**Hand-over note after the customer visit**

The customer supplies and services turf machines for golf courses. They want a robotic lawn mower for fairways, to take over the early-morning mowing from a driver on a ride-on. They expect to place 1,500 a year and will look after them with their own technicians.

What it has to do:
- Mow without a buried wire, and see and avoid people, trees and flags.
- Cut at least 550 mm wide, at any height from 12 to 90 mm, set remotely. A 12 mm bump in the turf must not scalp.
- Travel at 2 m/s on the flat and climb 35% slopes.
- Run 2 hours on a charge at an average draw of 1,000 W. Their system is 60 V.

What it has to fit:
- Their docks, already on order: two contacts 68 mm apart, 250 mm above the ground, 60 V and 30 A.
- The dock roof and trailer: at most 1,250 long, 1,100 wide and 480 mm high over everything.
- At most 105 kg, for the trailer ramp.

Conditions: dew, irrigation, fertiliser and full sun, with a hose-down after work. They ask for IP45.

Safety: IEC 60335-2-107 applies. The cutters must stop within 2 seconds when someone presses stop or lifts the machine, and feet must be kept away from them from the side.

Service: a dead machine must roll by hand. Cutting edges get changed on the course with hand tools. A failed wheel drive should come out as one unit.

Cost: factory cost has to stay under EUR 5,500, or the lease doesn't beat the ride-on. They don't mind how or where we make it.

The designer's answer:

## What the fairway asks of the machine

The hardest pull is 105 kg on a 35% slope. With an assumed rolling resistance of 0.08 on turf, it is 1,030 N × (0.330 + 0.08 × 0.944) = 418 N. For shocks over path edges I take 5 g on parts that hang from the frame.

At a 12 mm cut, a 12 mm bump reaches the blades unless the cutter rises with the ground.

## Four layout choices

| Question | Taken | Alternative, and why it loses |
|---|---|---|
| Traction and steering | Two driven rear wheels, two free casters | Four driven wheels need only 17 Nm each, but that is two more drives to pay for, and they scrub the turf in turns |
| Cutter | Three staggered discs | One 550 mm rotor is 550 deep against 373. Over a crest, its error is (550/373)² = 2.2 times as large |
| Height | Four links, one actuator | Four lifting screws need four drives kept in step |
| Ground following | Deck hung in a floating yoke | A fixed deck meets the whole 12 mm bump with its blades |

The cost aim settles the first and third rows.

The packs stand over the rear axle, where they load the driven tyres. Each holds 68 cells of 5 Ah, 17 in series and 4 in parallel. Laid lengthwise, they take 92 × 115 × 296 mm of a case that is 120 × 172 × 320. Two steel counterweights behind the front beam put load back on the casters.

## Cutting 620 mm with three discs

The blades swing on an 82 mm radius and reach to 110 mm. The outer discs sit 200 mm either side of the middle, so the swath is 2 × (200 + 110) = 620 mm with 20 mm of overlap. In one row the blade circles would collide. Setting the middle disc 153 mm ahead leaves 32 mm between them.

At 3,000 rpm the tips run at 0.110 × 314 = 35 m/s. Each 3.3 g blade pulls 0.0033 × 0.093 × 314² = 30 N on its M4 shoulder screw. One screw from below frees a blade.

Each disc has its own frameless 500 W motor, so there is no belt to maintain.

## Raising the deck and letting it float

The links are 110 mm long and swing from 2.6° to 59.7° below level, which gives cuts from 100 to 10 mm. Near level, a parallelogram comes close to its dead point. Upright cranks and a tie rod therefore join the two cross shafts.

The deck hangs from the carrier on four adjustable hangers and lies parallel to the wheels. Its yoke rides in upright slots, which let it rise 15 mm and, once raised off the hangers, pitch 5°. A roll pin gives 5° sideways in the same way. Six rollers, 6 mm below the shell's rim, lead the deck over bumps.

## Axes: needed against given

| Axis | Needed | Given |
|---|---|---|
| Each drive wheel | 418 × 0.165 / 2 = 34.5 Nm | 1.5 Nm × 25 × 0.94 = 35 Nm rated; reducer 90 Nm |
| Each wheel brake | 1,030 × 0.330 × 0.165 / 2 = 28 Nm | 4 Nm × 25 = 100 Nm; reducer 90 Nm |
| Lift | About 23 kg (estimate): 23 × 9.81 × 0.110 / 0.060 = 414 N; in a 5 g shock, 2,070 N | 1,000 N, self-locking: too little for the shock unless its holding rating, still to be asked for, is above 2,070 N; else a stronger one |
| Each disc | Depends on the grass; to be measured | 1.6 Nm rated, 4 Nm peak |

The tyre's middle lies only 11.5 mm outside the middle of the outer 6205 bearing. A side force of 0.6 × 515 N at the ground adds 309 × 165 / 87 = 590 N to each bearing, against a static rating of 7.8 kN.

The whole drive slides into the side plate from outside on six M5 screws. Levers reach through the axle box to free the brakes.

## A frame without press tools

Two 5 mm side plates run from the front beam to the tail, tied by the folded axle box. Butted against the beam, they would bend its 2 mm rear wall. Prongs reach 54 mm over and under it instead, and are welded round three walls.

Tube frames at the sides carry guards that end about 26 mm above the ground. The blades stay 188 mm inside their outer faces.

| Pieces | Material | Process, and what it asks |
|---|---|---|
| Side plates, deck plate | S355 | Laser, brake; flat blanks, one bend at most |
| Axle box, straps, tabs | S235 | Laser, brake |
| Front beam, cross angles, yoke tube | S235 sections | Sawn, drilled |
| Side frames, bumper | S235 tube 25 × 1.5 | Bent; one bend radius per tube |
| Front body, rear housing, guards, fenders | PP | Injection moulded; 3 mm walls, draft |
| Hood, lid, sensor blocks | ASA, for the sun | Injection moulded |
| Turret, amber lenses | PC | Injection moulded |
| Rims, discs, caster halves | PA6-GF30 | Injection moulded |
| Axle and spindle housings, links | A380 | Die-cast; stock left on the seats |
| Wheel shafts; spindle shafts | C45; stainless 303 | Turned, seats ground |
| Tyres | Natural rubber | Compression moulded, airless, so no punctures |
| Blades | Stainless 420 | Stamped, hardened, ground; 22,500 a year pay for the die |

The cost aim also shapes the mouldings. Side holes are drilled in jigs, which saves slides in the moulds, and one mould makes all four caster halves.

PP moves far more than steel with heat: 373 mm × 90e-6 × 30 K = 1.0 mm at the farthest screw of the rear housing. The frame's screw slots point to each moulding's middle and give 2.6 mm.

## Seeing, stopping and staying dry

Satellite positioning, three cameras, six ultrasonic and two time-of-flight sensors guide the machine. When a caster hangs, its stem drops 6 mm and a proximity switch sees it. Both hanging stops the machine at once. One hanging stops it after half a second, because uneven turf can briefly unload one wheel of a rigid frame. A full second, with up to 1 s of braking, would leave no margin under the 2 s allowed.

The stop button cuts the run signal to every inverter, which then shorts its motor, and on the wheel drives drops the brake, without help from software.

The boards sit on a 4 mm aluminium plate that is both floor and heat sink, under a gasketed cover. Twelve sealed sockets face down, so the bay is closed and tested on the bench. The three deck cables hang in loops for lift and float.

Motors, reducers, brakes, actuator, packs, sensors and bearings are bought.

## Building and servicing it

1. Weld and coat the frame; fit lift, casters and drives.
2. Bolt on the closed electronics bay, bumper and fenders.
3. Lower the body, screw it from below and plug in the leads.
4. Pin on the links and hang the deck.
5. Fit hood, wheels, side frames, packs and lid; level the deck.

Two screws under the lid release the pack clamp, and two in the control panel unlock the hood.

## Check against the brief

| Target | Verdict |
|---|---|
| Cut 550 wide, 12–90 high | Met: 620; 10–100. Setting it remotely, over the modem, is to be tested |
| 12 mm bump | Missed where a bump passes beside the rollers or fits between the front and rear ones, 460 mm apart; elsewhere 15 mm of rise, to be tested. Each disc needs a free-turning skid plate, level with the rollers and clear of the blade screws. Its bearing has to be worked out: a bump under the rim can tilt it with 23 × 9.81 × 0.075 = 17 Nm, and there are only 16 mm of height for it. The blades reach 35 mm past such a plate, so its lift on narrow bumps is to be tested, as is its drag |
| 2 m/s | Met: 128 rpm × 1.037 m = 2.2 m/s |
| 35% slope | To be tested: 34.5 of 35 Nm straight uphill, on an assumed rolling resistance; grip is open, and needs the load on the driven wheels worked out |
| 2 h at 1,000 W | Met with new packs: 2 × 60 × 20 = 2,400 Wh, or 2 h 24 min, so 400 Wh are left for the way to the dock. Aged below 83% of their capacity they miss it, so their supplier must state their life. Packs of 16.6 Ah would be about 2.5 kg lighter and cost less, but their 1,992 Wh last only 1 h 59 min |
| Dock contacts | Met in place: 68 apart, 250 high; heating at 30 A to be tested. Filling 17 cells takes 17 × 4.2 = 71 V, so the customer must say whether the 60 V docks reach it; if not, the machine needs a step-up converter |
| Size | Met: 1,107 × 996 × 426 of 1,250 × 1,100 × 480; 1,141 long with the casters reversed |
| 105 kg | To be weighed: the parts add up to about 96.6 kg, which leaves 8.4 kg for the leads, the components on the boards, the skid plates and the wheel load sensors |
| No wire, avoids obstacles | To be tested |
| IP45; IEC 60335-2-107 | To be tested. Water can enter the axle box by its drains and lever slots, so the motors, brakes and encoders there must be ordered sealed, which isn't specified yet |
| Fertiliser, full sun | Coatings to be tested; the PP and PC still need UV-stabilised grades |
| Stop in 2 s | Missed when the tail is lifted, as no switch sees it; the rest is to be tested. When one caster hangs, the delay and up to 1 s of braking make 0.5 + 1 = 1.5 s, at the risk of more false stops. Each drive needs a sensor that cuts the run signal when its wheel carries no load. How it can tell has to be worked out, and proved on side slopes: there, side force can cancel 309 × 0.165 = 51 Nm of the 515 × 0.114 = 59 Nm with which the load bends the axle housing at the side plate, so bending alone won't do |
| Feet kept out | Guards fitted; to be tested to the standard |
| Rolls by hand | Brakes release; effort to be tested. Pushed motors can wake their inverters, which then short them; a cut-out for towing has to be worked out |
| Blades and drives changed | Blades open: one screw each, but under 100 mm above the ground even at full lift, so a way to raise the machine on the course has to be found. Drives met: each comes out as a unit once its lead is unplugged and wheel and brake lever are off |
| EUR 5,500 | Not costed; quotes have to settle it before release. Served by two drives, one lift actuator, a laser-cut frame and moulds without slides for the side holes |

Trade-offs I accept:
- The guards leave 188 mm uncut on each side, so strips along walls and obstacles are trimmed by hand.
- At the 10 mm cut the rollers are only 1 mm off the ground.
- The sealed sensor boxes are specified by function, and a supplier must still confirm their size.

I haven't yet put the wheel load sensors or the skid plates into the model below, and I won't release it without both.

design.py (build123d, millimetres) builds the pieces and their assembly, and ends with product, the parts list, where each made piece names the folder of its shop programs. Its other words: bodies: what moves as one, the first standing still; joins: how the copies of a body hold; joints: a tree, each at 0 in the pose drawn; stops: copies that meet at the end of a range; loops: pins that close a linkage; couples: gears, screws, belts and cables; rolls: how it runs on the floor; cables: drawn only; order: each copy with the way it comes from, and how far; show: about six seconds of the product at work; along: threaded on before the wire is fixed; yearly: how many are made in a year; spec: the ratings, loads, sizes and flows of such a product; drives: what moves each axis; unit: two parts of one bought reducer or screw. Part 1 of 5:

FILE: design.py
"""Fairway robot mower: two driven rear wheels, two casters, and a floating three-disc deck on a four-link lift.

The nose points to -x and the left side to -y. A size named ..._Y is measured from the centre plane, to either side.
"""
from functools import cache
from math import asin, atan2, cos, degrees, hypot, radians, sin, sqrt, tan

from build123d import *


LEFT, RIGHT = SIDES = (-1, 1)
UP, DOWN, AHEAD, ASTERN = (0, 0, 1), (0, 0, -1), (-1, 0, 0), (1, 0, 0)
CUT, KEEP, SWAP = Mode.SUBTRACT, Mode.INTERSECT, Mode.REPLACE

# ---- Mouldings
WALL, THIN_WALL, DRAFT, EDGE_R = 3, 2.5, 1.5, 6
BIG_BOSS, SMALL_BOSS = (9, 3.8), (6.6, 2.8)  # outside and pilot hole, for 4.8 and 3.5 tapping screws
INSERT_BOSS, INSERT_L = (12, 6), 10  # for M5 heat-set inserts, where screws are undone in service

# ---- Fits
J5, K5, H7, N7 = 0.002, 0.008, 0.02, -0.02  # what a bearing's shaft and its housing differ from the ring
SENSOR_PLAY = 0.5  # round a threaded barrel

# ---- Rear wheels
AXLE_X, WHEEL_R = 340, 165
TYRE_IN_Y, TYRE_OUT_Y = 296, 432
TYRE_R, RIM_R, LUGS = 160, 113, 12
DISH_Y, WHEEL_PCD, WHEEL_BOLTS = 406, 86, 5

# ---- Casters
SWIVEL_X, SWIVEL_Y, TRAIL = -477, 350, 45
CASTER_R, CASTER_W, CASTER_HUB_R, CASTER_SCREW_R = 75, 72, 60, 38
FORK_T, FORK_GAP, FORK_TOP, CROWN_T, CROWN_X = 4, 80, 160, 6, (-32, 30)
CHEEK_SLOT = ((13, 124), (19, 102), 14)  # ends and width; the cheek's flute is cut through
BAND_T, BAND_NOSE, BAND_Z = 5, 86, (45, 87)
BOSS_D, BOSS_FOOT = 50, 163
BOSS_Z = (172, 264)  # over both bearings
CASTER_DROP = 6  # the stem slides so far down in its bearings when the wheel leaves the ground
FLAG_D, FLAG_T, LIFT_SENSOR_D, LIFT_SENSOR_GAP, SENSOR_TAB_T = 35, 5, 8, 1.5, 3  # the stem's washer, and the switch that looks at its rim

# ---- Frame
PLATE_T, PLATE_Y, FLANGE_Y = 5, 250, 286  # side plates: thickness, outer face, edge of the flange
RAIL_Z = (236, 300)
PLATE_WINDOWS = [(215, 325, 245, 280), (345, 440, 240, 280)]
PLATE_NOTCH = (-118, 30, 256)  # ends and top; room for yoke and spindles at full lift and float
BODY_SLOT, BODY_CENTRES = (10, 6.2), {"front": -300, "rear": 200}  # the screws' slots point to each moulding's middle, about which it shrinks and grows
BEAM_W, BEAM_H, BEAM_T, BEAM_Z, BEAM_Y = 60, 40, 2, 222, 383
PRONG_L, PRONG_H, PRONG_PLAY = 54, 15, 0.3  # each side plate reaches over and under the beam, and is welded round three of its walls
BOX_X, BOX_Z, BOX_T = (270, 410), (91, 219), 1.5  # axle box
ANGLE_X, ANGLE_Z, ANGLE_LEG, ANGLE_T = (-277, 58), 294, 25, 3  # cross angles under the electronics
BOX_TIE, BOX_TIE_Y = (4, 12), 145  # flats across the box, under the batteries
WEIGHT_T, WEIGHT_BOLTS = 50, [(-432, 175), (-412, 188)]

# ---- Red tubes: corners of their centre lines, on the right side
TUBE_D, TUBE_T, TUBE_BEND, BUMPER_BEND = 25, 1.5, 50, 37.5
LOOP = [(-376, PLATE_Y, 231), (-376, 300, 231), (-292, 425, 216), (-184, 474.5, 78), (97, 474.5, 78), (138, 438, 264)]
BRACE_Z, STAY_Z = (184, 249), 222
STAY_END = [(179, 350, 262), (179, PLATE_Y, 262)]
BUMPER_TOP, BUMPER_LEAN, BUMPER_Y = (508, 236), 18.5, 415
TAB_T, TAB_L = 4, 40  # keeps the bumper from turning on its bolts

# ---- Side guards
GUARD_Y, GUARD_Z = 498, (26, 128, 182)  # outer face; lower edge, crease, top
GUARD_PLAN = [(-346, 362), (-322, 412), (-221, GUARD_Y), (108, GUARD_Y), (178, 458)]
GUARD_TUCK = (68, 8)  # lower crease, and how far the band below it leans in
GUARD_SCREW_Z, GUARD_SCREW_X, GUARD_WELL = 99, (-158, 39), 5
GUARD_END_SCREWS = [(0, 0.6, 90), (1, 0.7, 92), (3, 0.45, 95)]  # facet, share of its length, height
STRAP_T, STRAP_Z = 3, (74, 110)

# ---- Body
SKIRT_Y, SKIRT_Z, LEDGE_Z = 292, 256, 316
BODY_Y, BODY_Z, BODY_NOSE_X, SEAM_X = 270, 355, -432, -90
BODY_CORNER = [(BODY_NOSE_X, 180), (-288, 260)]
CASTER_COVER_Z = (180, 232, 300)
BAY_Y, BAY_Z, BAY_END_X = 208, 396, 525  # battery box
WELL_X, WELL_Y, WELL_R = (228, 484), 176, 32
SEAL_PLAN, SEAL_R = [(203.5, 138), (246, 191), (508.5, 191)], 20  # middle of the lid's gasket
SEAL_W, SEAL_T, SEAL_SQUEEZE, SEAL_GRIP, UPSTAND_H = 8, 3, 1, 0.2, 6
TAIL_X = 538
SHOULDER = [(45, 268, 360), (183, 172, 400), (225, 222, 398)]
BODY_SCREWS = {"front": [(-285, 277), (-130, 277)], "rear": [(-50, 277), (150, 277), (235, 271), (435, 271)]}
NOSE_SCREW_Y, NOSE_SPACER_L = 150, 25
FENDER_R, FENDER_Y, FENDER_LIP, FENDER_FEET = 198, (287, 434), 17, (265, 335, 405)
FENDER_FOOT_Y = 278
ARM_X, ARM_Y, ARM_SIDE, ARM_SCREW_Y = (AXLE_X - 131, AXLE_X + 131), (256, 408), 10, 400  # bars under the fenders
BRUSH_X, BRUSH_Y, BRUSH_Z = (315, 365), (314, 408), 347

# ---- Hood and what it carries
HOOD_ROWS = [(-470, 363, 362, 353), (-367, 379, 372, 362), (-260, 398, 388, 368), (-160, 411, 401, 371), (0, 417, 405, 376), (195, 419, 406, 378)]  # x; ridge, valley and side height
HOOD_PLAN = [(-453, 100, 60), (-443, 188, 22), (-292, 272, 60), (48, 276, 30), (183, 178, 10)]
HOOD_RIDGE_Y, HOOD_VALLEY_Y, HOOD_SIDE_Y = 110, 84, 275
HOOD_STUDS = {"front": [(-400, 130), (-200, 237)], "rear": [(-40, 237)]}  # ball studs in rubber grommets
HOOD_SCREW, HOOD_SEAT_Z, STUD_HOLE, STUD_Z = (160, 50), BAY_Z - 0.5, 10, BODY_Z + 4  # two screws from above lock the hood
TURRET_X, TURRET_R, TURRET_Z, TURRET_SCREW_R = -245, 84, (400, 426), 71
PANEL_X, PANEL_Y, PANEL_Z = (-109, 176), 66, (401, 408)
PANEL_SCREWS, PANEL_FOOT_Z = [(x, s * 50) for x in (-90, 125) for s in SIDES], 393
STOP_X, KEYPAD_X, RAIN_AT = 82, -10, (10, -192)
POD_Y, POD_Z, POD_DEPTH = 60, (302, 366), 50
CAMERAS = [(x, -16) for x in (-33, 0, 33)]  # across and up, in the pod
AMBER_L, AMBER_H, AMBER_D, AMBER_Z = 132, 14, 11, 345
BLOCK_X, BLOCK_Z, BLOCK_D = (-170, -10), (259, 353), 35
LID_AXIS, LID_Y, LID_Z, LID_END_X = (194, 405), 212, (381, 413, 422), 537
LID_EAR_Y, LID_EAR_T, LID_EYE, LID_PIN_SEAT, MAGNET_AT = 166, 6, 4.2, 3.8, (490.5, 100)
MAGNET_D, MAGNET_T = 12, 6
LID_MOUTH_X, LID_MOUTH_D = 3.9, 6.5  # opens each hinge eye astern, so that a lid forced past its stop snaps out whole
SONAR_D, HEADLIGHT_D, VENT_D, KEY_D = 16, 20, 12, 22  # threaded barrels

# ---- Wheel drives
REDUCER_D, REDUCER_Y, REDUCER_PCD, REDUCER_RATIO = 90, 175, 80, 25
MOTOR_Y, BRAKE_Y, ENCODER_Y = 85, 57, 43
RELEASE_Y, RELEASE_SLOT = 67, (22, 8)  # each brake's hand release, and its way through the axle box
DRIVE_PCD, DRIVE_FLANGE_T, AXLE_END_Y = 118, 7, 370
AXLE_BEARING_Y, AXLE_SEAL_Y, HUB_Y = (258, 345), 362, 372
AXLE_KEYS = [(20, 6, 6, 3.5, 225, 22), (25, 8, 7, 4, 377, 28)]  # DIN 6885 A: shaft, width, height, depth, start, length

# ---- Lift
PIVOT_X, PIVOT_Z, LINK_L, LINK_DROP, LINK_Y = (-215, 115), 263, 110, 27, 261
SHAFT_D, SHAFT_WALL, SHAFT_PLAY = 20, 3, 0.06  # cross shafts of cold-drawn tube, ground so much under their eyes
BUSH_SEAT, PIN_BUSH_SEAT = 23, 14  # reamed
CUT_HEIGHT, CUT_RANGE = 55, (10, 100)
CRANK_R, CRANK_T, CRANK_Y = 65, 15, 206
ACTUATOR_EYE = (-165, 327)
CARRIER_T, CARRIER_Y, CARRIER_Z = 8, 252, (163, 183)

# ---- Float and deck
YOKE_X, YOKE_Z, YOKE_SIDE, ROLL_STOP_Y, ROLL_STOP_D = -87, 176, 30, 45, 20
HEAVE, PITCH = 15, 5
HANGER_REACH, HANGER_Y, HANGER_L, HANGER_HEAD, HANGER_HOLE, HANGER_BUSH_L = 157, 92, 80, (28, 4), 18, 20  # the deck hangs on four, so it lies parallel to the wheels on any slope
CARRIER_X = (YOKE_X - HANGER_REACH, YOKE_X + HANGER_REACH)
DISCS = [(-15, -200), (-168, 0), (-15, 200)]
DECK_X, DECK_Z, DECK_T, SHELL_Z, SHELL_R, SHELL_T = (-285, 84), 99, 3, 52, 127, 3.5
SHELL_COVES = (45, 45, 150)
SHELL_SCREWS = [(x, s * y) for x, y in [(-268, 30), (-62, 125), (30, 118)] for s in SIDES]
RIB_Y, RIB_T, RIB_Z = 73, 3, (126, 141)  # inner face; top at the hangers and in the middle
SPAR_SIDE, SPAR_T = 20, 2  # square tube across the deck, which carries the outer rollers
ROLLER_R, ROLLER_W, ROLLER_Z = 35, 72, 81
TWIN_ROLLER_X, OUTER_ROLLER = (-335, 125), (-178, 286)
SPINDLE_EAR_R, SPINDLE_LOBE_R, SPINDLE_TURNS = 58, 47, (45, 80, -135)
SPINDLE_Z = {"lip": 84, "seal": 86, "bearing": 96, "floor": 105.5, "stator": 116, "cap": 163, "top bearing": 169, "top": 185}
STATOR_D, STATOR_L, GLAND_Z = 80, 35, 172.5
HUB_Z, DISC_PCD, DISC_R, DISC_Z = 66, 40, 92, 56.2
BLADES, BLADE_PIVOT_R, BLADE_L, BLADE_W, BLADE_T, BLADE_EYE, BLADE_BEVEL = 5, 82, 35, 18, 0.8, 7, 22
BLADE_BOSS, BLADE_BOSS_H = (12, 5.6), 8  # for a flanged M4 heat-set insert

# ---- Electrics
TRAY_T, COVER_X, COVER_Y, COVER_TOP, COVER_FLANGE = 4, (-370, 38), 140, 358, 19
COVER_STUD_L, COVER_STUD_HOLE = 18, 6.5  # the holes leave the moulded cover room to shrink and grow round its M5 studs
TRAY_Z = ANGLE_Z + TRAY_T
BOARD_T, BOARD_Z, BOARD_HOLE_IN, STANDOFF_D = 1.6, ANGLE_Z + 8, 5, 4.2
BRACKET_T, WINDOW_T, CLAMP_W, CLAMP_H, CLAMP_T = 2, 2, 30, 10, 3
INVERTER_SIZE, POWER_SIZE, CONTROLLER_SIZE = (112, 62), (160, 112), (80, 100)
POWER_MIDDLE_HOLES = [(10, -51), (10, -12), (10, 51)]
INVERTERS = [(-58, -99), (-58, -33), (-58, 33), (-58, 99), (-176, 65)]
POWER_AT, CONTROLLER_AT, COMPUTER_AT, RECEIVER_AT, CONTACTOR_AT = (-198, -80), (-325, -85), (-296, 16), (-278, 85), (-165, 10)
PAD_SIZE, PAD_SQUEEZE, INVERTER_PAD, POWER_PADS = (24, 56), 1, (18, 0), [(-32, 28)]  # gap pads under the transistors
INVERTER_TERMINALS = {"supply": (-47, 0), "motor": (37, 0), "signals": (51, 0), "bus in": (-36, -26), "bus out": (-36, 26)}
POWER_TERMINALS = {"charge": (-62, 48), "front pack": (-34, 48), "rear pack": (-6, 48), "contactor in": (25, 46), "contactor out": (46, 46),
                   "controller": (-8, -51), "key": (-75, 14), "bus": (28, -51), **{f"drive {k + 1}": (72, 13 * k - 32) for k in range(5)}}
DRIVE_FUSES, CHARGE_FUSES = [(54, POWER_TERMINALS[f"drive {k + 1}"][1]) for k in range(5)], [(-53.7, -3.3), (-53.7, -10.5)]
CONTROLLER_TERMINALS = {"supply": (34, -6), "coil": (34, 22), "actuator": (12, -44), "hub": (-14, -44), "computer": (12, 44), "lift sensors": (-14, 44)}
SOCKETS = {"Motor": {"left wheel": (17, -122), "left disc": (17, -87), "front disc": (-172, 118), "right disc": (17, 87), "right wheel": (17, 122)},
           "Power": {"front pack": (17, -18), "rear pack": (17, 18), "charge": (-350, 118)},
           "Signal": {"rear hub": (17, -52), "key": (17, 52), "actuator": (-138, 118), "front hub": (-350, 82)}}  # in the bay's floor; every lead plugs in from below
SOCKET_D, SOCKET_FLAT, SOCKET_SEAL_T, SOCKET_H = {"Motor": 20, "Power": 20, "Signal": 16}, 0.6, 0.8, 12
PLUG_Z = (262, 289)
BOX_GROMMETS, BOX_HOLE = [(-122, 165), (-18, 178), (18, 178), (122, 165)], 28  # y and z in the axle box's front wall; the holes pass the plugs
PACK_SIZE, PACK_X, PACK_SOCKET, PACK_PLAY = (120, 320, 172), (294, 418), (31, -18), 0.8
PACK_PLUG, PACK_PLUG_D, PACK_PLUG_PLAY, PACK_LEAD_IN = (30, 56, 12), 28, 1, 2.5
PACK_PINS, PACK_PIN_D, PACK_PIN_L = [(0, -14), (0, 14)], 6, 8  # plus and minus; they enter their sockets once the shell is in its pocket
WELL_DRAINS = [(x, s * 165) for x in (278, 445) for s in SIDES]


# ======================================================================== Sketches and solids that many pieces use

def outline(points, on=Plane.XY, r=0):
    """A closed polygon on a plane. Its corners are rounded by r, or by a point's third value."""
    if sum(p[0] * q[1] - p[1] * q[0] for p, q in zip(points, points[1:] + points[:1])) < 0:
        points = points[::-1]
    with BuildSketch() as sketch:
        with BuildLine():
            Polyline(*[p[:2] for p in points], close=True)
        make_face()
        for radius in {p[2] if len(p) > 2 else r for p in points} - {0}:
            corners = [Vector(p[:2]) for p in points if (p[2] if len(p) > 2 else r) == radius]
            fillet([v for v in sketch.vertices() if any((Vector(v) - c).length < 1e-6 for c in corners)], radius)
    return on * sketch.face()


def slab(points, low, high, on=Plane.XY, r=0, taper=0):
    """A polygon extruded from low to high along its plane's normal; taper narrows it on the way."""
    base = on.offset(low)
    if high < low:
        base, points = Plane(base.origin, base.x_dir, -base.z_dir), [side_of(p, LEFT) for p in points]
    with BuildPart() as part:
        extrude(outline(points, base, r), amount=abs(high - low), taper=taper)
    return part.part


def across(points, y0, y1, r=0):
    """A side view, in x and z, extruded from y0 to y1."""
    return slab(points, -y0, -y1, Plane.XZ, r)


def oblong(x0, x1, y0, y1):
    return [(x0, y0), (x1, y0), (x1, y1), (x0, y1)]


def both(half):
    """A whole outline from its right half, which runs from the nose to the tail."""
    return [(p[0], -p[1], *p[2:]) for p in half] + half[::-1]


def turned(profile, r=0):
    """A profile of radius and height, revolved about z."""
    with BuildPart() as part:
        revolve(outline(profile, Plane.XZ, r), Axis.Z)
    return part.part


def rod(d, z0, z1, bore=0):
    return turned(oblong(bore / 2, d / 2, z0, z1))


def peg(d, tip, root, bore=0, draft=0.55):
    """A moulded post or core pin, d across at its tip and wider toward its root."""
    lean = abs(root - tip) * tan(radians(draft))
    return turned([(bore / 2, tip), (d / 2, tip), (d / 2 + lean, root), (max(bore / 2 - lean, 0), root)])


def boss(size, tip, root):
    return peg(size[0], tip, root, size[1])


def stepped(start, steps, c=0.5, inside=False):
    """The profile of a shaft, or of a bore, from its steps (diameter, end); every edge that stands out has a chamfer c."""
    points, way = [], -1 if inside else 1
    radii = [None, *[d / 2 for d, _ in steps], None]
    for (_, end), before, r, after in zip(steps, radii, radii[1:], radii[2:]):
        for z, other, ahead in ((start, before, 1), (end, after, -1)):
            size = c if other is None else min(c, way * (r - other) / 2)
            points += [(r - way * size, z), (r, z + ahead * size)][::ahead] if size > 0 else [(r, z)]
        start = end
    return points


def spun(outer, inner=None):
    """A turned piece from its outer profile and its bore."""
    return turned(outer + (inner or [(0, outer[0][1]), (0, outer[-1][1])])[::-1])


def walls(plan, z, lean=DRAFT):
    """The planes that stand on a convex outline at height z and lean inward."""
    middle = sum((Vector(p[:2]) for p in plan), Vector()) / len(plan)
    return [wall(p, q, z, lean, middle) for p, q in zip(plan, plan[1:] + plan[:1])]


def wall(p, q, z, lean=DRAFT, inside=(0, 0)):
    """A plane through the line p to q at height z, leaning toward the inside; its x runs from p to q."""
    way = (Vector(q[:2]) - Vector(p[:2])).normalized()
    out = way.cross(Vector(UP))
    out *= 1 if out.dot(Vector(p[:2]) - Vector(inside)) > 0 else -1
    return Plane((*p[:2], z), way, out * cos(radians(lean)) + Vector(UP) * sin(radians(lean)))


def roof(a, b, c):
    normal = (Vector(b) - Vector(a)).cross(Vector(c) - Vector(a))
    return Plane(a, z_dir=normal if normal.Z > 0 else -normal)


def slope(p, q):
    """A roof through two points of the side view."""
    return roof((p[0], 0, p[1]), (q[0], 0, q[1]), (p[0], 1, p[1]))


def level(z):
    return Plane.XY.offset(z)


def faceted(planes, inset=0, r=EDGE_R, floor=100):
    """The block behind all planes with its edges rounded by r; with an inset, the room inside a wall of that thickness."""
    block = Solid.make_box(2000, 2000, 1000, Plane((-1000, -1000, floor)))
    for plane in planes:
        block = block.split(plane.offset(-r), Keep.BOTTOM)
    return block.offset_3d(None, r - inset, kind=Kind.ARC)


def side_of(point, side):
    return (point[0], side * point[1], *point[2:])


def at(point, way=UP, x=None):
    """A place whose z points the given way."""
    return Plane(origin=point, x_dir=x, z_dir=way).location


def tube(corners, bend=0):
    """Red frame tube along a centre line with rounded corners."""
    with BuildPart() as part:
        with BuildLine() as path:
            FilletPolyline(*corners, radius=bend) if bend else Line(*corners)
        with BuildSketch(Plane(corners[0], z_dir=Vector(corners[1]) - Vector(corners[0]))):
            Circle(TUBE_D / 2)
            Circle(TUBE_D / 2 - TUBE_T, mode=CUT)
        sweep(path=path.wire())
    return part.part


def folded(line, t, r, low, high, on=Plane.XY):
    """Sheet of thickness t bent with inner radius r along a polyline, which is its middle, and extruded from low to high."""
    points = [Vector(p) for p in line]
    normals = [(b - a).normalized().cross(Vector(DOWN)) for a, b in zip(points, points[1:])]
    sides = []
    for hand in (1, -1):
        side = []
        for point, before, after in zip(points, normals[:1] + normals, normals + normals[-1:]):
            corner, turn = point + (before + after) * (hand * t / 2 / (1 + before.dot(after))), before.cross(after).Z * hand
            side.append((corner.X, corner.Y, 0 if abs(turn) < 1e-6 else r if turn > 0 else r + t))
        sides.append(side)
    return slab(sides[0] + sides[1][::-1], low, high, on)


def drill(places, d, depth=20, clear=1):
    """Holes into the active part, down the z of each place."""
    with Locations(*places):
        add(rod(d, -depth, clear), mode=CUT)


def lead_in(places, d, c=0.5):
    """Chamfers the mouths of holes in the active part."""
    with Locations(*places):
        add(turned([(0, 0), (d / 2 + c, 0), (d / 2, -c), (0, -c)]), mode=CUT)


def keyed(d, z0, z1):
    """A round with one flat, as a socket's barrel and its hole have."""
    return rod(d, z0, z1) - slab(oblong(d / 2 - SOCKET_FLAT, d, -d, d), z0, z1)


def grown(plan, by):
    """A convex outline with each side moved outward."""
    planes = [plane.offset(by) for plane in walls(plan, 0, 0)]
    return [tuple(a.intersect(b).intersect(level(0)))[:2] for a, b in zip(planes[-1:] + planes, planes)]


def seal_band(inner, outer, tip, root, draft=0):
    """A band between two offsets of the lid's sealing line; with draft, it is wider toward its root."""
    outside, inside = (slab(grown(both(SEAL_PLAN), by), tip, root, r=SEAL_R + by, taper=lean) for by, lean in ((outer, -draft), (inner, draft)))
    return outside - inside


def hand(side):
    """Turns the active part, drawn for the right side, into the left one."""
    if side == LEFT:
        mirror(about=Plane.XZ, mode=SWAP)


def ring(radius, count, start=0, z=0):
    """Places on a bolt circle, each turned with its radius."""
    return [Rot(0, 0, start + 360 / count * k) * Pos(radius, 0, z) for k in range(count)]


def box_tube(w, h, t, half):
    """Rectangular tube along y, w in x and h in z."""
    with BuildPart() as part:
        with BuildSketch(Plane.XZ):
            RectangleRounded(w, h, 2 * t)
            RectangleRounded(w - 2 * t, h - 2 * t, t, mode=CUT)
        extrude(amount=half, both=True)
    return part.part


def lever(d0, d1, length):
    """Two eyes, so far apart along x, with straight flanks between them."""
    turn = asin((d0 - d1) / 2 / length)
    a, b = (d0 / 2 * sin(turn), d0 / 2 * cos(turn)), (length + d1 / 2 * sin(turn), d1 / 2 * cos(turn))
    with BuildSketch() as sketch:
        with BuildLine():
            ThreePointArc(a, (-d0 / 2, 0), side_of(a, LEFT))
            ThreePointArc(b, (length + d1 / 2, 0), side_of(b, LEFT))
            Line(a, b)
            Line(side_of(a, LEFT), side_of(b, LEFT))
        make_face()
    return sketch.face()


def within(outer, inner):
    """Every inner place, taken from each outer one."""
    return [a * b for a in outer for b in inner]


FLIP = Rot(180, 0, 0)


# ======================================================================== Body shells

NOSE_PLAN = [(-541, 72), (-517, 330), (-400, 330)]
NOSE_FACE = wall((-541, 72), (-541, -72), 240, 6)
NOSE_CHEEK = {s: wall((-541, s * 72), (-517, s * 330), 240, 6) for s in SIDES}
FRONT_WALL = wall((BODY_NOSE_X, 1), (BODY_NOSE_X, -1), LEDGE_Z)
CORNER_WALL = {s: wall(*[side_of(p, s) for p in BODY_CORNER], LEDGE_Z) for s in SIDES}
SIDE_WALL = {s: wall((0, s * BODY_Y), (1, s * BODY_Y), LEDGE_Z) for s in SIDES}
TAIL_WALL = wall((TAIL_X, -1), (TAIL_X, 1), 290)
BAY_WALL = wall((BAY_END_X, -1), (BAY_END_X, 1), LEDGE_Z)


def on_wall(plane, along, z):
    """A place on a leaning wall, so far along it and at height z; its x runs along the wall."""
    rise = plane.y_dir * ((z - plane.origin.Z) / plane.y_dir.Z)
    return at(plane.origin + plane.x_dir * along + rise, plane.z_dir, plane.x_dir)


FRONT_SONARS = [on_wall(NOSE_CHEEK[s], 150, 252) for s in SIDES]
HEADLIGHTS = [on_wall(NOSE_CHEEK[s], 90, 252) for s in SIDES]
RANGE_FINDERS = [on_wall(NOSE_CHEEK[s], 35, 252) for s in SIDES]
CONTACTS = [on_wall(NOSE_FACE, 72 + s * 34, 250) for s in SIDES]
CONTACT_PITCH, CONTACT_SLEEVE_D = 28, 8
CONTACT_STUDS = [place * Pos(s * CONTACT_PITCH / 2, 0) for place in CONTACTS for s in SIDES]
REAR_SONARS = [on_wall(TAIL_WALL, 1 + s * 175, 290) for s in SIDES]
KEY = on_wall(BAY_WALL, 1, 356)
POD = on_wall(FRONT_WALL, 1, sum(POD_Z) / 2)
POD_SCREWS = [(s * (POD_Y + 5.5), CAMERAS[0][1]) for s in SIDES]
CAMERA_SCREWS = [Pos(*p) * Pos(s * 7, s * 7) for p in CAMERAS for s in SIDES]
AMBERS = [on_wall(CORNER_WALL[s], 80, AMBER_Z) for s in SIDES]
AMBER_SCREWS = [(s * 55, 0) for s in SIDES]
BLOCKS = {s: on_wall(SIDE_WALL[s], sum(BLOCK_X) / 2, 335) for s in SIDES}
BLOCK_SCREWS = [(-60, 0), (25, 0)]
BLOCK_SONAR_X = 54
PACKS = [Pos(x, 0, BOX_Z[1] + WALL) * Rot(0, 0, 180 * k) for k, x in enumerate(PACK_X)]
BATTERY_PLUGS = [pack * Pos(*PACK_SOCKET) for pack in PACKS]
CLAMP_SCREW_X = (220.5, 491.5)
HOOD_SEATS = [Pos(*side_of(HOOD_SCREW, s), HOOD_SEAT_Z) for s in SIDES]
HOUSING_INSERTS = [Pos(x, 0, BAY_Z) for x in CLAMP_SCREW_X] + HOOD_SEATS
STRIKERS = [Pos(*side_of(MAGNET_AT, s), BAY_Z) for s in SIDES]


def link_notch(x):
    """The skirt's edge round a link's upper eye."""
    return [(x - 19, 282, 3), (x - 18, 294, 4), (x + 24, 294, 4), (x + 26, SKIRT_Z, 4)]


def front_form(inset):
    with BuildPart() as form:
        add(faceted([*walls(both([(-300, SKIRT_Y), (0, SKIRT_Y)]), SKIRT_Z), level(LEDGE_Z)], inset))
        add(faceted([*walls(both([*BODY_CORNER, (-262, BODY_Y), (-10, BODY_Y)]), LEDGE_Z), level(BODY_Z)], inset))
        crown = [roof((-500, s * 60, 297), (-400, s * 60, 304), (-500, s * 330, 276)) for s in SIDES]
        brow = [roof((-503, s * 60, 296), (-533, s * 60, 276), (-512, s * 300, 266)) for s in SIDES]
        add(faceted([*walls(both(NOSE_PLAN), 240, 6), *crown, *brow, slope((-500, 296), (-400, 303)), slope((-503, 295), (-533, 275))], inset))
        low, step, top = CASTER_COVER_Z
        for s in SIDES:
            arm = [side_of(p, s) for p in [(-456, 392), (-270, 281), (-270, 150), (-425, 150), (-480, 340)]]
            add(faceted([*walls(arm, 290), slope((-428, 294), (-335, 317)), level(LEDGE_Z + 2)], inset))
            with Locations((SWIVEL_X, s * SWIVEL_Y)):
                add(turned([(0, 110), (55.5 - inset, 110), (53.5 - inset, step - 1 - inset / 2), (50 - inset, step + 5 - inset / 2),
                            (48.5 - inset, top - inset, 11 - inset), (0, top - inset)]))
    return form.part


def make_front_body(drilled=True):
    """Nose, caster covers, arms and the front half of the skirts, in one moulding; its side holes are drilled."""
    with BuildPart() as room:
        add(front_form(WALL))
        with Locations(*[side_of(p, s) for p in BODY_SCREWS["front"] for s in SIDES]):
            add(boss(BIG_BOSS, RAIL_Z[1], LEDGE_Z + 3), mode=CUT)
        with Locations(*[(SWIVEL_X, s * NOSE_SCREW_Y) for s in SIDES]):
            add(boss(BIG_BOSS, BEAM_Z + BEAM_H / 2 + NOSE_SPACER_L, 300), mode=CUT)
    with BuildPart() as below:
        add(across([(-600, 0), (-600, 231), (-420, 231, 20), (-312, 249, 40), *link_notch(PIVOT_X[0]), (SEAM_X - 1.5, SKIRT_Z), (SEAM_X, 400), (100, 400),
                    (100, 0)], -450, 450))
        with Locations(*[(SWIVEL_X, s * SWIVEL_Y) for s in SIDES]):
            add(peg(113, CASTER_COVER_Z[0], 260), mode=CUT)
    with BuildPart() as part:
        add(front_form(0))
        add(below.part, mode=CUT)
        add(room.part, mode=CUT)
        add(slab(oblong(COVER_X[0] - 10, 0, -178, 178), 345, 365, r=20), mode=CUT)
        drill([Pos(*side_of(p, s), BODY_Z) for p in HOOD_STUDS["front"] for s in SIDES], STUD_HOLE, 5)
        for places, d in FRONT_BODY_HOLES if drilled else []:
            drill(places, d, WALL + 1)
    return part.part


FRONT_BODY_HOLES = [(FRONT_SONARS + RANGE_FINDERS, SONAR_D + SENSOR_PLAY), (HEADLIGHTS, HEADLIGHT_D + SENSOR_PLAY), (CONTACT_STUDS, CONTACT_SLEEVE_D + 0.2),
                    ([POD * Pos(p) for p in CAMERAS], 6), (AMBERS, 4),
                    ([POD * Pos(p) for p in POD_SCREWS], 4), ([place * Pos(p) for place in AMBERS for p in AMBER_SCREWS], 3.3),
                    ([BLOCKS[s] * Pos(BLOCK_SCREWS[0]) for s in SIDES], 5.5), (within([POD], CAMERA_SCREWS), 2.9)]
LID_PINS = [at((LID_AXIS[0], s * (LID_EAR_Y + 6), LID_AXIS[1]), (0, s, 0)) for s in SIDES]
LID_MOUTHS = within([Pos(LID_MOUTH_X, 0)], LID_PINS)
REAR_HOUSING_HOLES = [(REAR_SONARS, SONAR_D + SENSOR_PLAY), ([BLOCKS[s] * Pos(BLOCK_SCREWS[1]) for s in SIDES], 5.5),
                      ([BLOCKS[s] * Pos(BLOCK_SONAR_X, 0) for s in SIDES], 10), ([KEY], KEY_D + SENSOR_PLAY)]


def rear_form(inset):
    shoulders = [roof(*[side_of(p, s) for p in SHOULDER]) for s in SIDES]
    with BuildPart() as form:
        add(faceted([*walls(both([(-200, SKIRT_Y), (176, SKIRT_Y)]), SKIRT_Z), level(LEDGE_Z)], inset))
        add(faceted([*walls(both([(100, 282), (455, 282)]), LEDGE_Z), level(LEDGE_Z)], inset))
        add(faceted([*walls(both([(163, 345), (193, 345)]), 290), level(LEDGE_Z - 4)], inset))
        flanks = walls(both([(-190, BODY_Y), (48, BODY_Y), (262, BAY_Y - 6)]), LEDGE_Z)
        add(faceted([*flanks, level(BODY_Z)], inset))
        add(faceted([*walls(both([(-100, BODY_Y - 0.5), (48, BODY_Y - 0.5), (262, BAY_Y - 6.5)]), LEDGE_Z), *shoulders, level(BAY_Z - 0.5),
                     slope((5, BODY_Z), (45, 420))], inset))
        add(faceted([*walls(both([(176, BAY_Y - 25), (215, BAY_Y), (500, BAY_Y), (518, BAY_Y - 7), (BAY_END_X, BAY_Y - 25)]), LEDGE_Z), level(BAY_Z)], inset,
                    8))
        add(faceted([*walls(both([(466, 234), (522, 234), (TAIL_X, 214)]), 290), level(335), slope((519, 335), (TAIL_X, 316))], inset))
        add(slab(oblong(WELL_X[0] - inset, WELL_X[1] + inset, -WELL_Y - inset, WELL_Y + inset), BAY_Z + 5, BOX_Z[1] + WALL - inset, r=WELL_R + inset,
                 taper=DRAFT), mode=CUT)
    return form.part


def pack_ribs():
    """They lead the packs onto their plugs, and keep them from sliding."""
    floor, (length, width, _) = BOX_Z[1] + WALL, PACK_SIZE
    shrink = (BAY_Z + 5 - floor) * tan(radians(DRAFT))
    ends = [(PACK_X[k] + s * length / 2, y, 90 - 90 * s, abs(WELL_X[k] - PACK_X[k]) - length / 2) for k, s in enumerate(SIDES) for y in (-100, 100)]
    sides = [(x, s * width / 2, 90 * s, WELL_Y - width / 2) for x in PACK_X for s in SIDES]
    ribs = [Pos(x, y, floor) * Rot(0, 0, turn) * slab(oblong(PACK_PLAY, gap - shrink + 2, -1.2, 1.2), -1, 30, taper=0.6).split(slope((0, 15), (8, 29)),
        Keep.BOTTOM) for x, y, turn, gap in ends + sides]
    return ribs + [Pos(sum(PACK_X) / 2, y, floor) * slab(oblong(-1.2, 1.2, -20, 20), -1, 30, taper=1) for y in (-100, 100)]


def make_rear_housing(drilled=True):
    """The rear half of the skirts, the shoulders, and the battery box with its well."""
    with BuildPart() as room:
        add(rear_form(WALL))
        with Locations(*[side_of(p, s) for p in BODY_SCREWS["rear"] for s in SIDES]):
            add(boss(BIG_BOSS, RAIL_Z[1], LEDGE_Z), mode=CUT)
        for places, size in ((STRIKERS, BIG_BOSS), (HOUSING_INSERTS, INSERT_BOSS)):
            with Locations(*places):
                add(peg(size[0], -16, 0), mode=CUT)
    with BuildPart() as below:
        edge = [(SEAM_X, 420), (SEAM_X + 2, SKIRT_Z), (45, SKIRT_Z, 20), *link_notch(PIVOT_X[1]), (160, SKIRT_Z), (162, 278), (197, 278), (200, 308),
                (457, 308), (462, 246), (600, 246)]
        add(across([(-300, 0), (-300, 420), *edge, (600, 0)], -450, 450))
        add(slab(oblong(WELL_X[0] - 8, WELL_X[1] + 8, -WELL_Y - 8, WELL_Y + 8), 200, 320), mode=CUT)
        with Locations(*[side_of(p, s) for p in BODY_SCREWS["rear"] for s in SIDES]):
            add(rod(12, RAIL_Z[1], LEDGE_Z), mode=CUT)
    with BuildPart() as part:
        add(rear_form(0))
        add(below.part, mode=CUT)
        add(room.part, mode=CUT)
        add(slab(oblong(180, 205, -FLANGE_Y - 2, FLANGE_Y + 2), 270, RAIL_Z[1] + 4, taper=DRAFT), mode=CUT)
        add(slab(both([(-200, 178, 0), (66, 178), (100, 100), (140, 100)]), 345, 420, r=12, taper=-1), mode=CUT)
        x, z = LID_AXIS
        for s in SIDES:  # hinge lugs
            add(across([(x - 7, BAY_Z - 1), (x + 7, BAY_Z - 1), (x + 5.5, z + 5.5, 5), (x - 5.5, z + 5.5, 5)], s * LID_EAR_Y, s * (LID_EAR_Y + 8))
                & slab(oblong(x - 9, x + 9, s * (LID_EAR_Y + 1), s * (LID_EAR_Y + 5.5)), BAY_Z - 1, z + 7, taper=1))
        for way, high in ((-1, UPSTAND_H), (1, SEAL_T / 2)):  # an upstand round the well, and a low rib; the gasket is pressed in between
            add(seal_band(*sorted(way * (SEAL_W / 2 - SEAL_GRIP + t) for t in (0, 1.6)), BAY_Z + high, BAY_Z - 1, 1))
        drill([Pos(*side_of(p, s), BODY_Z) for p in HOOD_STUDS["rear"] for s in SIDES], STUD_HOLE, 5)
        with Locations(*STRIKERS):
            add(peg(BIG_BOSS[1] - 0.2, -17, 1), mode=CUT)
        drill(HOUSING_INSERTS, INSERT_BOSS[1], 17)
        add(pack_ribs())
        with Locations(*BATTERY_PLUGS):
            add(keyed(PACK_PLUG_D + 0.2, -WALL - 1, 1), mode=CUT)
        drill([Pos(*p, BOX_Z[1] + WALL) for p in WELL_DRAINS], 8, WALL + 1)
        if drilled:
            drill(LID_PINS, LID_EYE, 6)
            drill(LID_MOUTHS, LID_MOUTH_D, 6)
            for places, d in REAR_HOUSING_HOLES:
                drill(places, d, WALL + 1)
    return part.part


def hood_form(inset):
    with BuildPart() as form:
        for x, ridge, valley, side in HOOD_ROWS:
            with BuildSketch(Plane.YZ.offset(x)):
                with BuildLine():
                    flank = [(HOOD_RIDGE_Y, ridge - inset), (195, ridge - 0.36 * (ridge - side) - inset), (HOOD_SIDE_Y, side - inset),
                             (290, side - 0.14 * (ridge - side) - inset)]
                    Spline(*flank)
                    Polyline((0, 300), (290, 300), flank[-1])
                    Line(flank[0], (HOOD_VALLEY_Y, valley - inset))
                    mirror(about=Plane.YZ)
                    Line((-HOOD_VALLEY_Y, valley - inset), (HOOD_VALLEY_Y, valley - inset))
                make_face()
        loft()
        with BuildSketch(level(320)):
            add(outline(both(HOOD_PLAN)))
            offset(amount=0.6 - inset)
        extrude(amount=105, taper=DRAFT, mode=KEEP)
        with Locations((TURRET_X, 0)):
            add(turned([(0, 360), (TURRET_R + 21 - inset, 360), (TURRET_R + 2 - inset * 0.65, TURRET_Z[0] - inset), (0, TURRET_Z[0] - inset)]))
            add(peg(2 * (TURRET_R + 2 + inset), TURRET_Z[0] - inset, 430, draft=30), mode=CUT)
        add(slab(oblong(PANEL_X[0] - 1 - inset, 200, -PANEL_Y - 1 - inset, PANEL_Y + 1 + inset), PANEL_Z[0] - inset, 420, r=13 + inset, taper=-10), mode=CUT)
    return form.part


RAIN = Pos(*RAIN_AT, 397)
ANTENNA_SCREWS = [Pos(TURRET_X, 0) * place for place in ring(42, 2, 90)]
TURRET_SCREWS = [Pos(TURRET_X, 0) * place for place in ring(TURRET_SCREW_R, 3)]


HOOD_GATE = Pos(KEYPAD_X, 0, PANEL_Z[0])  # the sprue stands where the keypad's lead goes through


def make_hood(drilled=True):
    with BuildPart() as room:
        add(hood_form(WALL))
        with Locations(*[side_of(p, s) for points in HOOD_STUDS.values() for p in points for s in SIDES]):
            add(boss(BIG_BOSS, STUD_Z, 425), mode=CUT)
        with Locations(*HOOD_SEATS):
            add(peg(INSERT_BOSS[0] - 2, 0, PANEL_Z[0] - HOOD_SEAT_Z), mode=CUT)
        with Locations(*PANEL_SCREWS):
            add(peg(13, PANEL_FOOT_Z - WALL, PANEL_Z[0]), mode=CUT)
        with Locations(RAIN_AT):
            add(peg(28, RAIN.position.Z - WALL, 420), mode=CUT)
    x0, x1 = BLOCK_X
    seats = slab(oblong(HOOD_SCREW[0] - 10, HOOD_SCREW[0] + 10, -140, 140), 370, 420)  # these reach below the edge
    edge = [(-500, 356), (-278, 356, 14), (-250, 331, 14), (x0 - 2, 331), (x0 - 1, 355, 8), (x1 + 1, 355, 8), (x1 + 2, 331), (16, 331, 12), (45, 364, 12),
            (183, 403), (220, 403)]
    with BuildPart() as part:
        add(hood_form(0))
        add(across([(-500, 290), *edge, (220, 290)], -300, 300) - seats, mode=CUT)
        add(room.part, mode=CUT)
        add(slab(oblong(-500, BODY_NOSE_X + 4, -POD_Y - 2, POD_Y + 2), 350, 380, r=6, taper=-DRAFT), mode=CUT)
        with Locations(*PANEL_SCREWS):
            add(peg(7.2, PANEL_FOOT_Z, PANEL_Z[1]), mode=CUT)
        with Locations(RAIN):  # a level dimple for the rain sensor
            add(peg(22, 0, 15, draft=5), mode=CUT)
        drill([RAIN], VENT_D + SENSOR_PLAY, 5)
        drill([Pos(0, 0, TURRET_Z[0]) * place for place in TURRET_SCREWS + ANTENNA_SCREWS] + [Pos(*p, PANEL_FOOT_Z) for p in PANEL_SCREWS], 4.5, 5)
        drill([Pos(TURRET_X, 0, TURRET_Z[0]), *[HOOD_GATE] * drilled], 16, 5)
        drill([Pos(STOP_X, 0, PANEL_Z[0])], 40, 5)
        drill(HOOD_SEATS, 5.5, 1, 7)
    return part.part


def make_turret():
    """Radome over the satellite antenna."""
    high = TURRET_Z[1] - TURRET_Z[0]

    def dome(inset):
        return turned([(0, -inset), (TURRET_R - inset, -inset), (TURRET_R - 1 - inset, 13 - inset * 0.6, 7 - inset),
                       (56 - inset * 0.2, high - inset, 30 - inset), (0, high - inset)])

    with BuildPart() as room:
        add(dome(THIN_WALL))
        with Locations(*ring(TURRET_SCREW_R, 3)):
            add(boss(SMALL_BOSS, 0, high), mode=CUT)
    with BuildPart() as part:
        add(dome(0))
        add(room.part, mode=CUT)
    return part.part


def make_control_panel():
    low, high = PANEL_Z

    def tray(inset):
        return slab(oblong(PANEL_X[0] + inset, PANEL_X[1] - inset, inset - PANEL_Y, PANEL_Y - inset), low - inset / 10, high - inset, r=12 - inset, taper=2)

    with BuildPart() as part:
        add(tray(0))
        fillet(part.faces().sort_by(Axis.Z)[-1].edges(), 1.5)
        add(tray(2), mode=CUT)
        with Locations(*PANEL_SCREWS):
            add(boss(SMALL_BOSS, PANEL_FOOT_Z, high - 2))
        with Locations(*[side_of(HOOD_SCREW, s) for s in SIDES]):  # wells for the hood's screws
            add(peg(14, low, high - 1))
            add(peg(11, low + 2, high + 1), mode=CUT)
        drill([Pos(*side_of(HOOD_SCREW, s), low + 2) for s in SIDES], 5.5, 3)
        drill([Pos(STOP_X, 0, high)], 22.3, 3)
        drill([Pos(KEYPAD_X, 0, high)], 16, 3)
    return part.part


def make_camera_pod():
    """Drawn on the body's front wall: x across, y up, z forward."""
    high = (POD_Z[1] - POD_Z[0]) / 2

    def form(inset):
        sides = walls(oblong(-POD_Y, POD_Y, -high, high), 0, 3)
        brow = faceted([*walls(oblong(1 - POD_Y, POD_Y - 1, -12, high + 0.5), 0, 4), level(67), roof((0, -6, POD_DEPTH), (1, -6, POD_DEPTH), (0, 19, 67))],
                       inset, 5, -20)
        return faceted([*sides, level(POD_DEPTH)], inset, 5, -25) + brow

    with BuildPart() as part:
        add(form(0))
        split(bisect_by=Plane.XY)
        with Locations(*POD_SCREWS):  # ears
            add(peg(SMALL_BOSS[0], 9, 0))
        for x, y in POD_SCREWS:
            add(slab(oblong(x * 0.88, x * 0.97, y - 1.4, y + 1.4), 0, 8, taper=2))
        add(form(THIN_WALL), mode=CUT)
        drill([Pos(*p, 9) for p in POD_SCREWS], SMALL_BOSS[1], 9)
        add(slab(oblong(-43, 43, CAMERAS[0][1] - 6, CAMERAS[0][1] + 6), POD_DEPTH - 3, POD_DEPTH + 1, r=5), mode=CUT)
    return part.part


def make_amber_lens():
    def form(inset):
        return faceted([*walls(oblong(-AMBER_L / 2, AMBER_L / 2, -AMBER_H / 2, AMBER_H / 2), 0, 2), level(AMBER_D)], inset, 2.5, -10)

    with BuildPart() as part:
        add(form(0))
        split(bisect_by=Plane.XY)
        add(form(1.6), mode=CUT)
        with Locations(*AMBER_SCREWS):
            add(boss((6, 2.3), 0, AMBER_D - 1.6))
    return part.part


BLOCK_FACET = roof((10, -28, BLOCK_D), (80, -28, BLOCK_D), (80, 18, BLOCK_D - 10))


def block_sonar(side):
    place = Plane((BLOCK_SONAR_X, 0, BLOCK_D - 28 * 10 / 46), z_dir=BLOCK_FACET.z_dir)
    return at(side_of(tuple(place.origin), -side), side_of(tuple(place.z_dir), -side))


def make_sensor_block(side, drilled=True):
    """Side pod over the seam of the skirts. Drawn for the left wall: x astern, y up, z outward."""
    half, low, high, step = (BLOCK_X[1] - BLOCK_X[0]) / 2, BLOCK_Z[0] - 335, BLOCK_Z[1] - 335, LEDGE_Z - 335

    def form(inset):
        sides = walls([(-half, low), (half, low), (half, high), (-half, high)], 0, 2)
        scoop = slab([(-3 - inset, -40), (16 - inset, 40), (100, 40), (100, -40)], 10, 50, taper=-2).split(BLOCK_FACET.offset(-inset))
        return faceted([*sides, level(BLOCK_D)], inset, 7, -20) - scoop

    with BuildPart() as room:
        add(form(THIN_WALL))
        with Locations(*BLOCK_SCREWS):
            add(boss(BIG_BOSS, 0, BLOCK_D), mode=CUT)
    with BuildPart() as part:
        add(form(0))
        add(slab([(-100, -40), (40, -40), (40, 0), (step + 2, 0), (step + 1, 21), (-100, 21)], -100, 100, Plane.YZ), mode=CUT)
        add(room.part, mode=CUT)
        if drilled:
            drill([block_sonar(LEFT)], SONAR_D + SENSOR_PLAY, 4)
        hand(-side)
    return part.part


def lid_form(inset):
    x, (low, top, crown) = LID_AXIS[0], LID_Z
    with BuildPart() as form:
        add(faceted([*walls(both([(x - 6, LID_EAR_Y), (280, LID_EAR_Y)]), LID_AXIS[1]), level(top - 1)], inset, 5))
        add(faceted([*walls(both([(212, 158), (250, LID_Y), (512, LID_Y), (530, LID_Y - 7), (LID_END_X, LID_Y - 25)]), low + 15), level(top)], inset))
        add(slab(oblong(226, 518, -196, 196), top - 0.5 - inset, crown - inset, r=50, taper=70))
        add(slab(oblong(352, 384, -140, 140), crown - 5 - inset, crown + 2, r=10, taper=-65), mode=CUT)
        add(slab([(-40, crown - 3 - inset), (40, crown - 3 - inset), (58, crown + 3 - inset), (-58, crown + 3 - inset)], 225, 520, Plane.YZ), mode=CUT)
    return form.part


def make_battery_lid(drilled=True):
    z = LID_AXIS[1]
    rib = seal_band(-0.6, 0.6, BAY_Z + SEAL_T - SEAL_SQUEEZE, LID_Z[2], 1)  # presses into the gasket
    with BuildPart() as room:
        add(lid_form(WALL))
        add(rib, mode=CUT)
        with Locations(*[side_of(MAGNET_AT, s) for s in SIDES]):
            add(peg(MAGNET_D + 4, BAY_Z, LID_Z[2], MAGNET_D + 0.3), mode=CUT)
        for s in SIDES:  # seats of the hinge pins
            add(slab(oblong(LID_AXIS[0] - 5, LID_AXIS[0] + 5, s * (LID_EAR_Y - LID_EAR_T), s * LID_EAR_Y), z - 5, LID_Z[1], taper=-0.6), mode=CUT)
    with BuildPart() as part:
        add(lid_form(0))
        add(across([(150, 0), (150, z - 5), (254, z - 5), (258, LID_Z[0], 3), (600, LID_Z[0]), (600, 0)], -250, 250) - rib, mode=CUT)
        add(room.part, mode=CUT)
        if drilled:
            drill(LID_PINS, LID_PIN_SEAT, LID_EAR_T + 7)
    return part.part


def make_fender(side):
    y0, y1 = FENDER_Y

    def arch(inset, y_from, y_to):
        r, turn = FENDER_R - inset, radians(97)
        crown = (AXLE_X + r * cos(turn), WHEEL_R + r * sin(turn))
        with BuildPart() as form:
            with BuildSketch(Plane.XZ.offset(-y_from)):
                with BuildLine():
                    rear = CenterArc((AXLE_X, WHEEL_R), r, 5, 92)
                    front = JernArc(crown, rear % 1, 270 - inset, 36)
                    Polyline(front @ 1, (AXLE_X, WHEEL_R), rear @ 0)
                make_face()
            extrude(amount=y_from - y_to)
        return form.part

    def form(inset):
        with BuildPart() as solid:
            add(arch(inset, y0 - 10, y1 + 10))
            add(slab([(y0 - 2 + inset, 150), (y1 + 3 - inset, 150), (y1 - 0.5 - inset, 370), (y0 + 1.5 + inset, 370)], 100, 600, Plane.YZ), mode=KEEP)
            fillet([e for e in solid.edges() if e.geom_type != GeomType.LINE], 7 - inset)
        return solid.part

    with BuildPart() as room:
        add(form(WALL))
        with Locations(*[(x, y) for x in BRUSH_X for y in BRUSH_Y]):
            add(boss(SMALL_BOSS, BRUSH_Z, 365), mode=CUT)
        with Locations(*[(x, ARM_SCREW_Y) for x in ARM_X]):
            add(boss(BIG_BOSS, RAIL_Z[1] - PLATE_T, 335), mode=CUT)
    with BuildPart() as part:
        add(form(0))
        add(across([(194, 400), (197, 238), (600, 238), (600, 400)], 250, 450), mode=KEEP)
        add(room.part, mode=CUT)
        add(arch(FENDER_LIP, y1 - 20, y1 + 20), mode=CUT)
        add(arch(FENDER_LIP, y0 - 20, y0 + 20).split(level(RAIL_Z[1]), Keep.BOTTOM), mode=CUT)
        for x in FENDER_FEET:
            add(slab(oblong(x - 12, x + 12, 270, y0 + 2), RAIL_Z[1], RAIL_Z[1] + WALL, taper=DRAFT))
        drill([Pos(x, FENDER_FOOT_Y, RAIL_Z[1] + WALL) for x in FENDER_FEET], 5.5, 4)
        add(across([(ARM_X[1] - 12, 200), (ARM_X[1] - 10, RAIL_Z[1] + 1), (540, RAIL_Z[1] + 1), (542, 200)], y0 - 10, y0 + 12) & arch(WALL, y0 - 10, y0 + 12),
            mode=CUT)
        hand(side)
    return part.part


GUARD_FACETS = [wall(p, q, GUARD_Z[1], 0) for p, q in zip(GUARD_PLAN, GUARD_PLAN[1:])]

GUARD_END_PLACES = [on_wall(GUARD_FACETS[k], share * (Vector(GUARD_PLAN[k + 1]) - Vector(GUARD_PLAN[k])).length, z) for k, share, z in GUARD_END_SCREWS]
GUARD_MAIN_PLACES = [at((x, GUARD_Y, GUARD_SCREW_Z), (0, 1, 0)) for x in GUARD_SCREW_X]


def make_side_guard(side, drilled=True):
    """Keeps feet from the blades; it is screwed to the red side frame."""
    low, crease, top = GUARD_Z
    slopes = [wall(*GUARD_PLAN[2:4], crease, 33), wall(*GUARD_PLAN[3:5], crease - 2, 20)]
    sole = Plane((0, GUARD_Y, low), z_dir=(0, sin(radians(0.8)), -cos(radians(0.8))))  # the lower lip has draft
    slopes += [wall(p, q, GUARD_TUCK[0], -GUARD_TUCK[1]) for p, q in zip(GUARD_PLAN, GUARD_PLAN[1:])]
    planes = [*GUARD_FACETS, *slopes, sole, level(260), wall((0, 300), (1, 300), 0, 0, (0, 400))]
    shape = [(-344, 10), (92, 10), (148, 60, 6), (174, 62, 10), (174, 141, 8), (96, 143, 5), (83, top, 5), (-201, top, 5), (-218, 151, 5), (-344, 131, 12)]
    with BuildPart() as part:
        add(faceted(planes, 0, floor=0))
        add(faceted(planes, WALL, floor=0), mode=CUT)
        add(slab(shape, -GUARD_Y - 2, -330, Plane.XZ, taper=0.7), mode=KEEP)
        add(slab([(-400, 368), (-322, 368), (-306, 402), (-214, GUARD_Y - 20), (200, GUARD_Y - 20), (200, 300), (-400, 300)], 0,
                 low + 10) + slab(oblong(-400, 200, 300, 368), 0, 300), mode=CUT)
        with Locations(*GUARD_MAIN_PLACES):
            add(peg(27, -GUARD_WELL - WALL, -1, draft=8))
            add(peg(20, -GUARD_WELL, 1, draft=8), mode=CUT)
        drill(GUARD_MAIN_PLACES, 6.6, 10)
        if drilled:
            drill(GUARD_END_PLACES, 5.5, WALL + 1)
        hand(side)
    return part.part


# ======================================================================== Red tube frames

def on_tube(p, q, z):
    """The point at height z of the straight from p to q."""
    return Vector(p) + (Vector(q) - Vector(p)) * ((z - p[2]) / (q[2] - p[2]))


FRONT_LEG, REAR_LEG = LOOP[2:4], LOOP[4:6]
BRACE = [on_tube(*FRONT_LEG, BRACE_Z[0]), on_tube(*REAR_LEG, BRACE_Z[1])]
STAY = [on_tube(*REAR_LEG, STAY_Z), *map(Vector, STAY_END)]
NOTCH_LAND = 3  # a notched end stops so far short of the other tube's axis
BUMPER_LOW = (BUMPER_TOP[0] + 2 * BUMPER_BEND * sin(radians(BUMPER_LEAN)), BUMPER_TOP[1] - 2 * BUMPER_BEND * cos(radians(BUMPER_LEAN)))
BUMPER = [(BUMPER_TOP[0], -PLATE_Y, BUMPER_TOP[1]), (BUMPER_TOP[0], -BUMPER_Y, BUMPER_TOP[1]), (BUMPER_LOW[0], -BUMPER_Y, BUMPER_LOW[1])]
BUMPER += [side_of(p, LEFT) for p in BUMPER[::-1]]


def shortened(p, q):
    return p + (q - p).normalized() * NOTCH_LAND


def notch(point, leg):
    """The place of the hole saw that fits a tube's end to a leg."""
    return at(point, Vector(leg[1]) - Vector(leg[0])) * Pos(0, 0, 40)


BRACE_LINE, BRACE_NOTCHES = [shortened(*BRACE), shortened(*BRACE[::-1])], [notch(BRACE[0], FRONT_LEG), notch(BRACE[1], REAR_LEG)]
STAY_LINE, STAY_NOTCHES = [shortened(*STAY[:2]), *STAY[1:]], [notch(STAY[0], REAR_LEG)]


def make_side_loop(side):
    with BuildPart() as part:
        add(tube(LOOP, TUBE_BEND))
        hand(side)
    return part.part


def make_side_brace(side):
    with BuildPart() as part:
        add(tube(BRACE_LINE))
        drill(BRACE_NOTCHES, TUBE_D, 80)
        hand(side)
    return part.part


def make_side_stay(side):
    with BuildPart() as part:
        add(tube(STAY_LINE, TUBE_BEND))
        drill(STAY_NOTCHES, TUBE_D, 80)
        hand(side)
    return part.part


def make_rear_bumper():
    with BuildPart() as part:
        add(tube(BUMPER, BUMPER_BEND))
    return part.part


def make_bumper_tab():
    with BuildPart() as part:
        extrude(lever(37, 20, TAB_L), amount=TAB_T)
        drill([Pos(0, 0, TAB_T)], TUBE_D + 0.3)
        drill([Pos(TAB_L, 0, TAB_T)], 6.6)
    return part.part


# ======================================================================== Rear wheel; z is the axle, measured from the centre plane

RIM_IN_Y = 304


def seat_r(y):
    """Radius of the rim's barrel, which narrows inboard by its draft."""
    return RIM_R - (TYRE_OUT_Y - y) * tan(radians(0.6))
